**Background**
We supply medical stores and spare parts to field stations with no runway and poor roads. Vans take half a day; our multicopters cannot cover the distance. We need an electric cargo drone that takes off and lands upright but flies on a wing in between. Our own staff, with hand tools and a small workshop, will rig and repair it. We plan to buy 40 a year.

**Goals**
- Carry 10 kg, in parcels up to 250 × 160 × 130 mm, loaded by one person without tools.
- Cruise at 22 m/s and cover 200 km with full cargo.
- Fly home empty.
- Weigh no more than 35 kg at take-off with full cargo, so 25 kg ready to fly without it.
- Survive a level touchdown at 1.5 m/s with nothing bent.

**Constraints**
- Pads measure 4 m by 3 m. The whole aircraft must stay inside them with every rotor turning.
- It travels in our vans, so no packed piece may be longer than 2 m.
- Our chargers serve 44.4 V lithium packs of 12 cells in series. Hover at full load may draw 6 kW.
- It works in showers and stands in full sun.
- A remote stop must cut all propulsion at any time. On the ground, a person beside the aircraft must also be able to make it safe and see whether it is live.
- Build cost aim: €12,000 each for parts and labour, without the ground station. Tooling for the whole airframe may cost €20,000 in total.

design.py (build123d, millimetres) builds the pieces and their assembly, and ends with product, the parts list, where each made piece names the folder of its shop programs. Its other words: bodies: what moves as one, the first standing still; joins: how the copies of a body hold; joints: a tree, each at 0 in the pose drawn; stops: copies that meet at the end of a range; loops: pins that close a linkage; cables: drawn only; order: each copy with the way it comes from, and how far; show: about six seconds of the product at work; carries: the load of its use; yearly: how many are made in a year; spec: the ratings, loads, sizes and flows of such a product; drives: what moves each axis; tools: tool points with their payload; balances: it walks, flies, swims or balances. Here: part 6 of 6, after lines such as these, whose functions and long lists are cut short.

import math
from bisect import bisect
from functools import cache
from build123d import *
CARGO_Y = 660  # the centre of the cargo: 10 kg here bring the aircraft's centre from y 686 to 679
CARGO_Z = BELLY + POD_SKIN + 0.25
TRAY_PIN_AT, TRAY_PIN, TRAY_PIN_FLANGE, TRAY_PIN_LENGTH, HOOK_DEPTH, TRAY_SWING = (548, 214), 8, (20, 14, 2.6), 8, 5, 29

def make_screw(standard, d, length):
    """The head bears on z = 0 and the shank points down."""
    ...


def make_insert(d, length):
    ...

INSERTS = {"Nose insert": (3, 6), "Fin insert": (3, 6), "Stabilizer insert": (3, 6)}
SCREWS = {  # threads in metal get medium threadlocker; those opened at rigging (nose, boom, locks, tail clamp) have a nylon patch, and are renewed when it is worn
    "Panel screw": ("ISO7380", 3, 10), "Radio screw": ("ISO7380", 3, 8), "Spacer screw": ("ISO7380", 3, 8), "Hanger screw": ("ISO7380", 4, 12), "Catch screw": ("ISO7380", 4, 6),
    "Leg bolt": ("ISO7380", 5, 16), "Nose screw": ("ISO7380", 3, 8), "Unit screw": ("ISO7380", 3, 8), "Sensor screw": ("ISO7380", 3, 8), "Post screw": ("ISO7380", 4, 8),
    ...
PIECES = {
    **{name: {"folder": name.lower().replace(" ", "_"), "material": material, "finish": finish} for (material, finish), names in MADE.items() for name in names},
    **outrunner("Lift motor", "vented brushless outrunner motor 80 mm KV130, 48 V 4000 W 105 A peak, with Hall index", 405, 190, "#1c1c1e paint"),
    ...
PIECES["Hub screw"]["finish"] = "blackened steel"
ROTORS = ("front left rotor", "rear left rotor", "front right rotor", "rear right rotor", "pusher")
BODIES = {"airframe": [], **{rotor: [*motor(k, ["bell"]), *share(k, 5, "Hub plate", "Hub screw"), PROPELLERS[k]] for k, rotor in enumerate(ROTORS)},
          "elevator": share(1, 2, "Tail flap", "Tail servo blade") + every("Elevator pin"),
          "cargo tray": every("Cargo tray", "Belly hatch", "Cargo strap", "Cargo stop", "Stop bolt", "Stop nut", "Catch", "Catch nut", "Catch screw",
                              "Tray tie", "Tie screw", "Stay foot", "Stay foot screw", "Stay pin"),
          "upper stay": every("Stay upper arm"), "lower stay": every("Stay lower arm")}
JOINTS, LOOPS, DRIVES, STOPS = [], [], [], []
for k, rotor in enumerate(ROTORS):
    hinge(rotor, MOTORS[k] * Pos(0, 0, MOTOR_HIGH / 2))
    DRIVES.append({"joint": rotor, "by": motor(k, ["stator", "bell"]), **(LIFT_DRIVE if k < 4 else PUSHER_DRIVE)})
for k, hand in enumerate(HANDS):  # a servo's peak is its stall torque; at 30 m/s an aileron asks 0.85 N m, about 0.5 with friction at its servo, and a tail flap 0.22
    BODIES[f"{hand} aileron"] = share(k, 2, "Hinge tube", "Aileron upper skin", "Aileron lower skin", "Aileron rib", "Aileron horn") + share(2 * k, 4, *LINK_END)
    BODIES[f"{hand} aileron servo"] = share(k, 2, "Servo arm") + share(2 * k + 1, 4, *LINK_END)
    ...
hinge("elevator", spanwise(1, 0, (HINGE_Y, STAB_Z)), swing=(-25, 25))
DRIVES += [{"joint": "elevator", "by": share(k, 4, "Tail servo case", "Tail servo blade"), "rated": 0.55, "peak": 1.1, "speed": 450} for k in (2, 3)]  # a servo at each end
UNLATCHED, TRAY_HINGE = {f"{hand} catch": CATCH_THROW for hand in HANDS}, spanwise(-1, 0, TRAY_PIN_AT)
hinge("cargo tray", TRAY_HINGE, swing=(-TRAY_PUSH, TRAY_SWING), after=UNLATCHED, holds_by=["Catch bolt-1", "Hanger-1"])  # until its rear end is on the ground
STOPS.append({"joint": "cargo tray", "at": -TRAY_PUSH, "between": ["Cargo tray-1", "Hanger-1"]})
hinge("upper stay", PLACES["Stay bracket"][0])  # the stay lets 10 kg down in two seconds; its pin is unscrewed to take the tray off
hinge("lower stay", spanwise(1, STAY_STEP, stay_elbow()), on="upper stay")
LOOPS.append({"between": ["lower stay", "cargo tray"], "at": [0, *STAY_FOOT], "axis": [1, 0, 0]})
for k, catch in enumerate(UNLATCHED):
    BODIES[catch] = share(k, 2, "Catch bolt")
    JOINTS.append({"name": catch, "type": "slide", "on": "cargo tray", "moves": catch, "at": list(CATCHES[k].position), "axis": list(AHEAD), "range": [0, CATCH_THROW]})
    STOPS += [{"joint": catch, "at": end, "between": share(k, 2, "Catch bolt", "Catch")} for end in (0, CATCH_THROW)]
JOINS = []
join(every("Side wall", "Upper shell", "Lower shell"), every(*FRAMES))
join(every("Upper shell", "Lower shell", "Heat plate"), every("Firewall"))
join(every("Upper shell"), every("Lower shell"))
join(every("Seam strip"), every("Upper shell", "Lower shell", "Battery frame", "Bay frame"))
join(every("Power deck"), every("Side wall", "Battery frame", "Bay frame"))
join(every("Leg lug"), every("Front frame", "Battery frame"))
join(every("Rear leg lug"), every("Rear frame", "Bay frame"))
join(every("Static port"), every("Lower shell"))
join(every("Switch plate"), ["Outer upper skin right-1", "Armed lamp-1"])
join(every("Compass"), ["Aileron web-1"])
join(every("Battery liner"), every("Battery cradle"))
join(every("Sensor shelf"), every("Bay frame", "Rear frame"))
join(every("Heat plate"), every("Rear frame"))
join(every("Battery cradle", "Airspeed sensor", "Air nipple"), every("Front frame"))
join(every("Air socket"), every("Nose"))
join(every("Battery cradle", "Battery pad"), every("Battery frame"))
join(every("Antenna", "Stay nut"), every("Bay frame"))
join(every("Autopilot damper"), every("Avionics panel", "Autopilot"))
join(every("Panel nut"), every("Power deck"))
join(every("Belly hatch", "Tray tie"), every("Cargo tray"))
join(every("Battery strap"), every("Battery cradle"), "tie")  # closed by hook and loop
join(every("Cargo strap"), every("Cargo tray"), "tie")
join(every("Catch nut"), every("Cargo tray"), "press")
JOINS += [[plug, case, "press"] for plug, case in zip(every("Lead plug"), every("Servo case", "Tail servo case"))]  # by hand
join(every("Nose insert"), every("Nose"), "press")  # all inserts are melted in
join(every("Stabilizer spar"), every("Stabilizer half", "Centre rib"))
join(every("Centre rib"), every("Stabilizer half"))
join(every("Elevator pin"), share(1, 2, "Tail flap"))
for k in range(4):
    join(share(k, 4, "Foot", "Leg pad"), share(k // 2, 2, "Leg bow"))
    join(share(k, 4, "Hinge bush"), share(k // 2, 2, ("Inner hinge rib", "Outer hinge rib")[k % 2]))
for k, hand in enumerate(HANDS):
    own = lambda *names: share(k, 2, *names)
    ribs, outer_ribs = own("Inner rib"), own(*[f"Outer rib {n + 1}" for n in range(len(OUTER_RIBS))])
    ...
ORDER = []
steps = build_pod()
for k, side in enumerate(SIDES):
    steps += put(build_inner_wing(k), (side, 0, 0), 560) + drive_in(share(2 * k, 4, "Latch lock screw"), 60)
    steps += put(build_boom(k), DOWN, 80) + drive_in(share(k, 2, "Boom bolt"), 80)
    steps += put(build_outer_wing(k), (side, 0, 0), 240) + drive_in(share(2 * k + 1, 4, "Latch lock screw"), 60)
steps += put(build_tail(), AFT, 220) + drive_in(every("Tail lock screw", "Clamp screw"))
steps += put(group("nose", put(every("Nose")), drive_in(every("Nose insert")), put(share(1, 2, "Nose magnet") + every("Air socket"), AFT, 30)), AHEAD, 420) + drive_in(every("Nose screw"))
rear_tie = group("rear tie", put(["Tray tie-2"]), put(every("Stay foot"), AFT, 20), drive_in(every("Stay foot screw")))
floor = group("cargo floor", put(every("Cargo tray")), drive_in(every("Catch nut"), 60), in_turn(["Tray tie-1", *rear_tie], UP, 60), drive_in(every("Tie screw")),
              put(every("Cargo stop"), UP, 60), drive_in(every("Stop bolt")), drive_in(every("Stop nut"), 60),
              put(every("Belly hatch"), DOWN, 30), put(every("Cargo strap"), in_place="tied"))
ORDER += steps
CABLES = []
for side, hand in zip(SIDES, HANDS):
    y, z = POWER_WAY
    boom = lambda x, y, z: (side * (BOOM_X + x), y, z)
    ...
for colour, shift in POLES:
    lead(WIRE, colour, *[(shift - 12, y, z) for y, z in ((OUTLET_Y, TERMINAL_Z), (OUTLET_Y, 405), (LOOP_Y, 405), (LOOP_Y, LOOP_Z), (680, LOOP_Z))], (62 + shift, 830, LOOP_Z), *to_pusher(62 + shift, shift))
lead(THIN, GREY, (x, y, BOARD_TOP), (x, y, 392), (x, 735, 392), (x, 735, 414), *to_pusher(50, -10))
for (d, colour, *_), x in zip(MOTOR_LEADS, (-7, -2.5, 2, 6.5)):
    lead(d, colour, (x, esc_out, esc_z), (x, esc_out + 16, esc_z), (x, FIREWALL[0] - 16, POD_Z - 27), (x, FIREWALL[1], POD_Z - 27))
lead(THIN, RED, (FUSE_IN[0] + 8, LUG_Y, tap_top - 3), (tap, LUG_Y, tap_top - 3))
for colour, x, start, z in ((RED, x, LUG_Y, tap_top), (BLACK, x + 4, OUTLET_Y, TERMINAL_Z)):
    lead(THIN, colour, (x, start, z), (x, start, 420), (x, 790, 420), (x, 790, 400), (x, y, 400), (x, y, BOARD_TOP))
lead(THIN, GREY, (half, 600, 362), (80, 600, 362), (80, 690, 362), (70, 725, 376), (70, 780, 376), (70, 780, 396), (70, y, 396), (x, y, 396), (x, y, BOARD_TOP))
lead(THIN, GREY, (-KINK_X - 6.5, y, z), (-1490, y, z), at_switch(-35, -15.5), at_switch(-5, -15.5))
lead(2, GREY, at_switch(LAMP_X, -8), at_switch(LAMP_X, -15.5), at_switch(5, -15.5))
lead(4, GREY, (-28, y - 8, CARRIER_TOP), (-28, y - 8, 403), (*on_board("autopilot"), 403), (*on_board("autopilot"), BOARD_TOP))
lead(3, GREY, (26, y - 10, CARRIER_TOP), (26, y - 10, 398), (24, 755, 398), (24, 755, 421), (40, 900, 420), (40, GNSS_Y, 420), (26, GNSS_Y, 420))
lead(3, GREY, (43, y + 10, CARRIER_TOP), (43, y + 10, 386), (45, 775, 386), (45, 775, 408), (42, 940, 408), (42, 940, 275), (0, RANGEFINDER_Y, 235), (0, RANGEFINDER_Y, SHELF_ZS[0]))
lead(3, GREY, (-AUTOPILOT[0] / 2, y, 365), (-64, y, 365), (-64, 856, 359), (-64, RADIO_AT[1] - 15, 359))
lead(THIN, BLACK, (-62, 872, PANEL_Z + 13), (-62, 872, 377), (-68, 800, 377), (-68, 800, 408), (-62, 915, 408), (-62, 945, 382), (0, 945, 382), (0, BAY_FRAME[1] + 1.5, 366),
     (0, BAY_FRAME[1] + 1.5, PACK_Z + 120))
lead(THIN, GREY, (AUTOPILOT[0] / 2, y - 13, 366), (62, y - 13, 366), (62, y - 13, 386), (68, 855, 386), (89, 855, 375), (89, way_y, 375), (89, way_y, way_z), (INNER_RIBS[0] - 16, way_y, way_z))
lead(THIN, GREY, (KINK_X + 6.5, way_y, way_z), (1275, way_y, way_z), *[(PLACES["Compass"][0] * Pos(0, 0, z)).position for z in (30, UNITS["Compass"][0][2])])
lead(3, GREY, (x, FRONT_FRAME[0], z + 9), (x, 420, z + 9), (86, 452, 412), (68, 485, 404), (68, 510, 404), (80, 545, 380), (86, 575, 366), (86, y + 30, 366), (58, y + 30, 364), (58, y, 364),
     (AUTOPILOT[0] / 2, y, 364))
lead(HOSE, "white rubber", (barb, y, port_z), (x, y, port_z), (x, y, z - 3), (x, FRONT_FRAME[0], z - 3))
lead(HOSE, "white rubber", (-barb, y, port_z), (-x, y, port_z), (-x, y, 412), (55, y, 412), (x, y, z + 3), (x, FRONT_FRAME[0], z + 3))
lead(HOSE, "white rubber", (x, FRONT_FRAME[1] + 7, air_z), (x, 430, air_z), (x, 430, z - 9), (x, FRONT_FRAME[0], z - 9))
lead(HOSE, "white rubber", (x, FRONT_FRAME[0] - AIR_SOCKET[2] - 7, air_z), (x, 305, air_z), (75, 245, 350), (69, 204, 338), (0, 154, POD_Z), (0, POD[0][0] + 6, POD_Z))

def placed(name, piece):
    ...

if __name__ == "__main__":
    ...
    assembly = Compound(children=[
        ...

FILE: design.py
        *placed("Nose insert", make_insert(*INSERTS["Nose insert"])),  # Nose insert
        *placed("Fin insert", make_insert(*INSERTS["Fin insert"])),  # Fin insert
        *placed("Stabilizer insert", make_insert(*INSERTS["Stabilizer insert"])),  # Stabilizer insert
        *placed("Hanger screw", make_screw(*SCREWS["Hanger screw"])),  # Hanger screw
        *placed("Panel screw", make_screw(*SCREWS["Panel screw"])),  # Panel screw
        *placed("Radio screw", make_screw(*SCREWS["Radio screw"])),  # Radio screw
        *placed("Spacer screw", make_screw(*SCREWS["Spacer screw"])),  # Spacer screw
        *placed("Leg bolt", make_screw(*SCREWS["Leg bolt"])),  # Leg bolt
        *placed("Nose screw", make_screw(*SCREWS["Nose screw"])),  # Nose screw
        *placed("Unit screw", make_screw(*SCREWS["Unit screw"])),  # Unit screw
        *placed("Sensor screw", make_screw(*SCREWS["Sensor screw"])),  # Sensor screw
        *placed("Post screw", make_screw(*SCREWS["Post screw"])),  # Post screw
        *placed("Terminal screw", make_screw(*SCREWS["Terminal screw"])),  # Terminal screw
        *placed("Board screw", make_screw(*SCREWS["Board screw"])),  # Board screw
        *placed("Latch screw", make_screw(*SCREWS["Latch screw"])),  # Latch screw
        *placed("Latch lock screw", make_screw(*SCREWS["Latch lock screw"])),  # Latch lock screw
        *placed("Hardpoint screw", make_screw(*SCREWS["Hardpoint screw"])),  # Hardpoint screw
        *placed("Catch screw", make_screw(*SCREWS["Catch screw"])),  # Catch screw
        *placed("Cover screw", make_screw(*SCREWS["Cover screw"])),  # Cover screw
        *placed("Servo screw", make_screw(*SCREWS["Servo screw"])),  # Servo screw
        *placed("Link screw", make_screw(*SCREWS["Link screw"])),  # Link screw
        *placed("Pushrod", make_screw(*SCREWS["Pushrod"])),  # Pushrod
        *placed("Boom bolt", make_screw(*SCREWS["Boom bolt"])),  # Boom bolt
        *placed("Nacelle screw", make_screw(*SCREWS["Nacelle screw"])),  # Nacelle screw
        *placed("Controller screw", make_screw(*SCREWS["Controller screw"])),  # Controller screw
        *placed("Motor screw", make_screw(*SCREWS["Motor screw"])),  # Motor screw
        *placed("Pusher screw", make_screw(*SCREWS["Pusher screw"])),  # Pusher screw
        *placed("Mount screw", make_screw(*SCREWS["Mount screw"])),  # Mount screw
        *placed("Hatch screw", make_screw(*SCREWS["Hatch screw"])),  # Hatch screw
        *placed("Clamp screw", make_screw(*SCREWS["Clamp screw"])),  # Clamp screw
        *placed("Hub screw", make_screw(*SCREWS["Hub screw"])),  # Hub screw
        *placed("Tail lock screw", make_screw(*SCREWS["Tail lock screw"])),  # Tail lock screw
        *placed("Fin screw", make_screw(*SCREWS["Fin screw"])),  # Fin screw
        *placed("Stabilizer screw", make_screw(*SCREWS["Stabilizer screw"])),  # Stabilizer screw
        *placed("Tail servo screw", make_screw(*SCREWS["Tail servo screw"])),  # Tail servo screw
        *placed("Doubler screw", make_screw(*SCREWS["Doubler screw"])),  # Doubler screw
        *placed("Tray pin screw", make_screw(*SCREWS["Tray pin screw"])),  # Tray pin screw
        *placed("Tie screw", make_screw(*SCREWS["Tie screw"])),  # Tie screw
        *placed("Stay screw", make_screw(*SCREWS["Stay screw"])),  # Stay screw
        *placed("Stay foot screw", make_screw(*SCREWS["Stay foot screw"])),  # Stay foot screw
        *placed("Socket screw", make_screw(*SCREWS["Socket screw"])),  # Socket screw
    ])

def rotors(turned):
    """Diagonal rotors turn alike: front left and rear right clockwise from above."""
    return {rotor: way * turned for rotor, way in zip(ROTORS, (-1, 1, 1, -1))}


def surfaces(roll, pitch, yaw):
    return {"left aileron servo": 2 * roll, "right aileron servo": -2 * roll, "elevator": pitch, "left rudder": yaw, "right rudder": yaw}


product = {
    "name": "Twin-boom VTOL cargo drone",
    "yearly": 40,
    "pieces": PIECES,
    "bodies": BODIES,
    "joins": JOINS,
    "joints": JOINTS,
    "stops": STOPS,
    "loops": LOOPS,
    "drives": DRIVES,
    "tools": [{"on": "Cargo tray-1", "at": [0, CARGO_Y, CARGO_Z + 80], "payload_kg": 10}],
    "balances": True,
    "cables": CABLES,
    "order": ORDER,
    "show": [
        {"move": UNLATCHED, "seconds": 0.2}, {"move": {"cargo tray": TRAY_SWING}, "seconds": 0.6}, {"move": {"cargo tray": 0}, "seconds": 0.6}, {"move": dict.fromkeys(UNLATCHED, 0), "seconds": 0.2},
        {"move": surfaces(20, 25, 25), "seconds": 0.4}, {"move": surfaces(-20, -25, -25), "seconds": 0.6}, {"move": surfaces(0, 0, 0), "seconds": 0.4},
        {"move": rotors(1080), "seconds": 1.5, "steady": True}, {"move": {**rotors(1890), "pusher": -900}, "seconds": 1.1, "steady": True},
        {"move": {"pusher": -1620, **surfaces(15, -12, 10)}, "seconds": 0.8, "steady": True}, {"move": {"pusher": -2340, **surfaces(0, 0, 0)}, "seconds": 0.8, "steady": True},
    ],
    "carries": [{"on": ["Cargo tray-1"], "newtons": 100}],
    "spec": {"size": [3500, 2100, 825], "grams": 25000, "volts": 44.4, "watts": 6000},
}
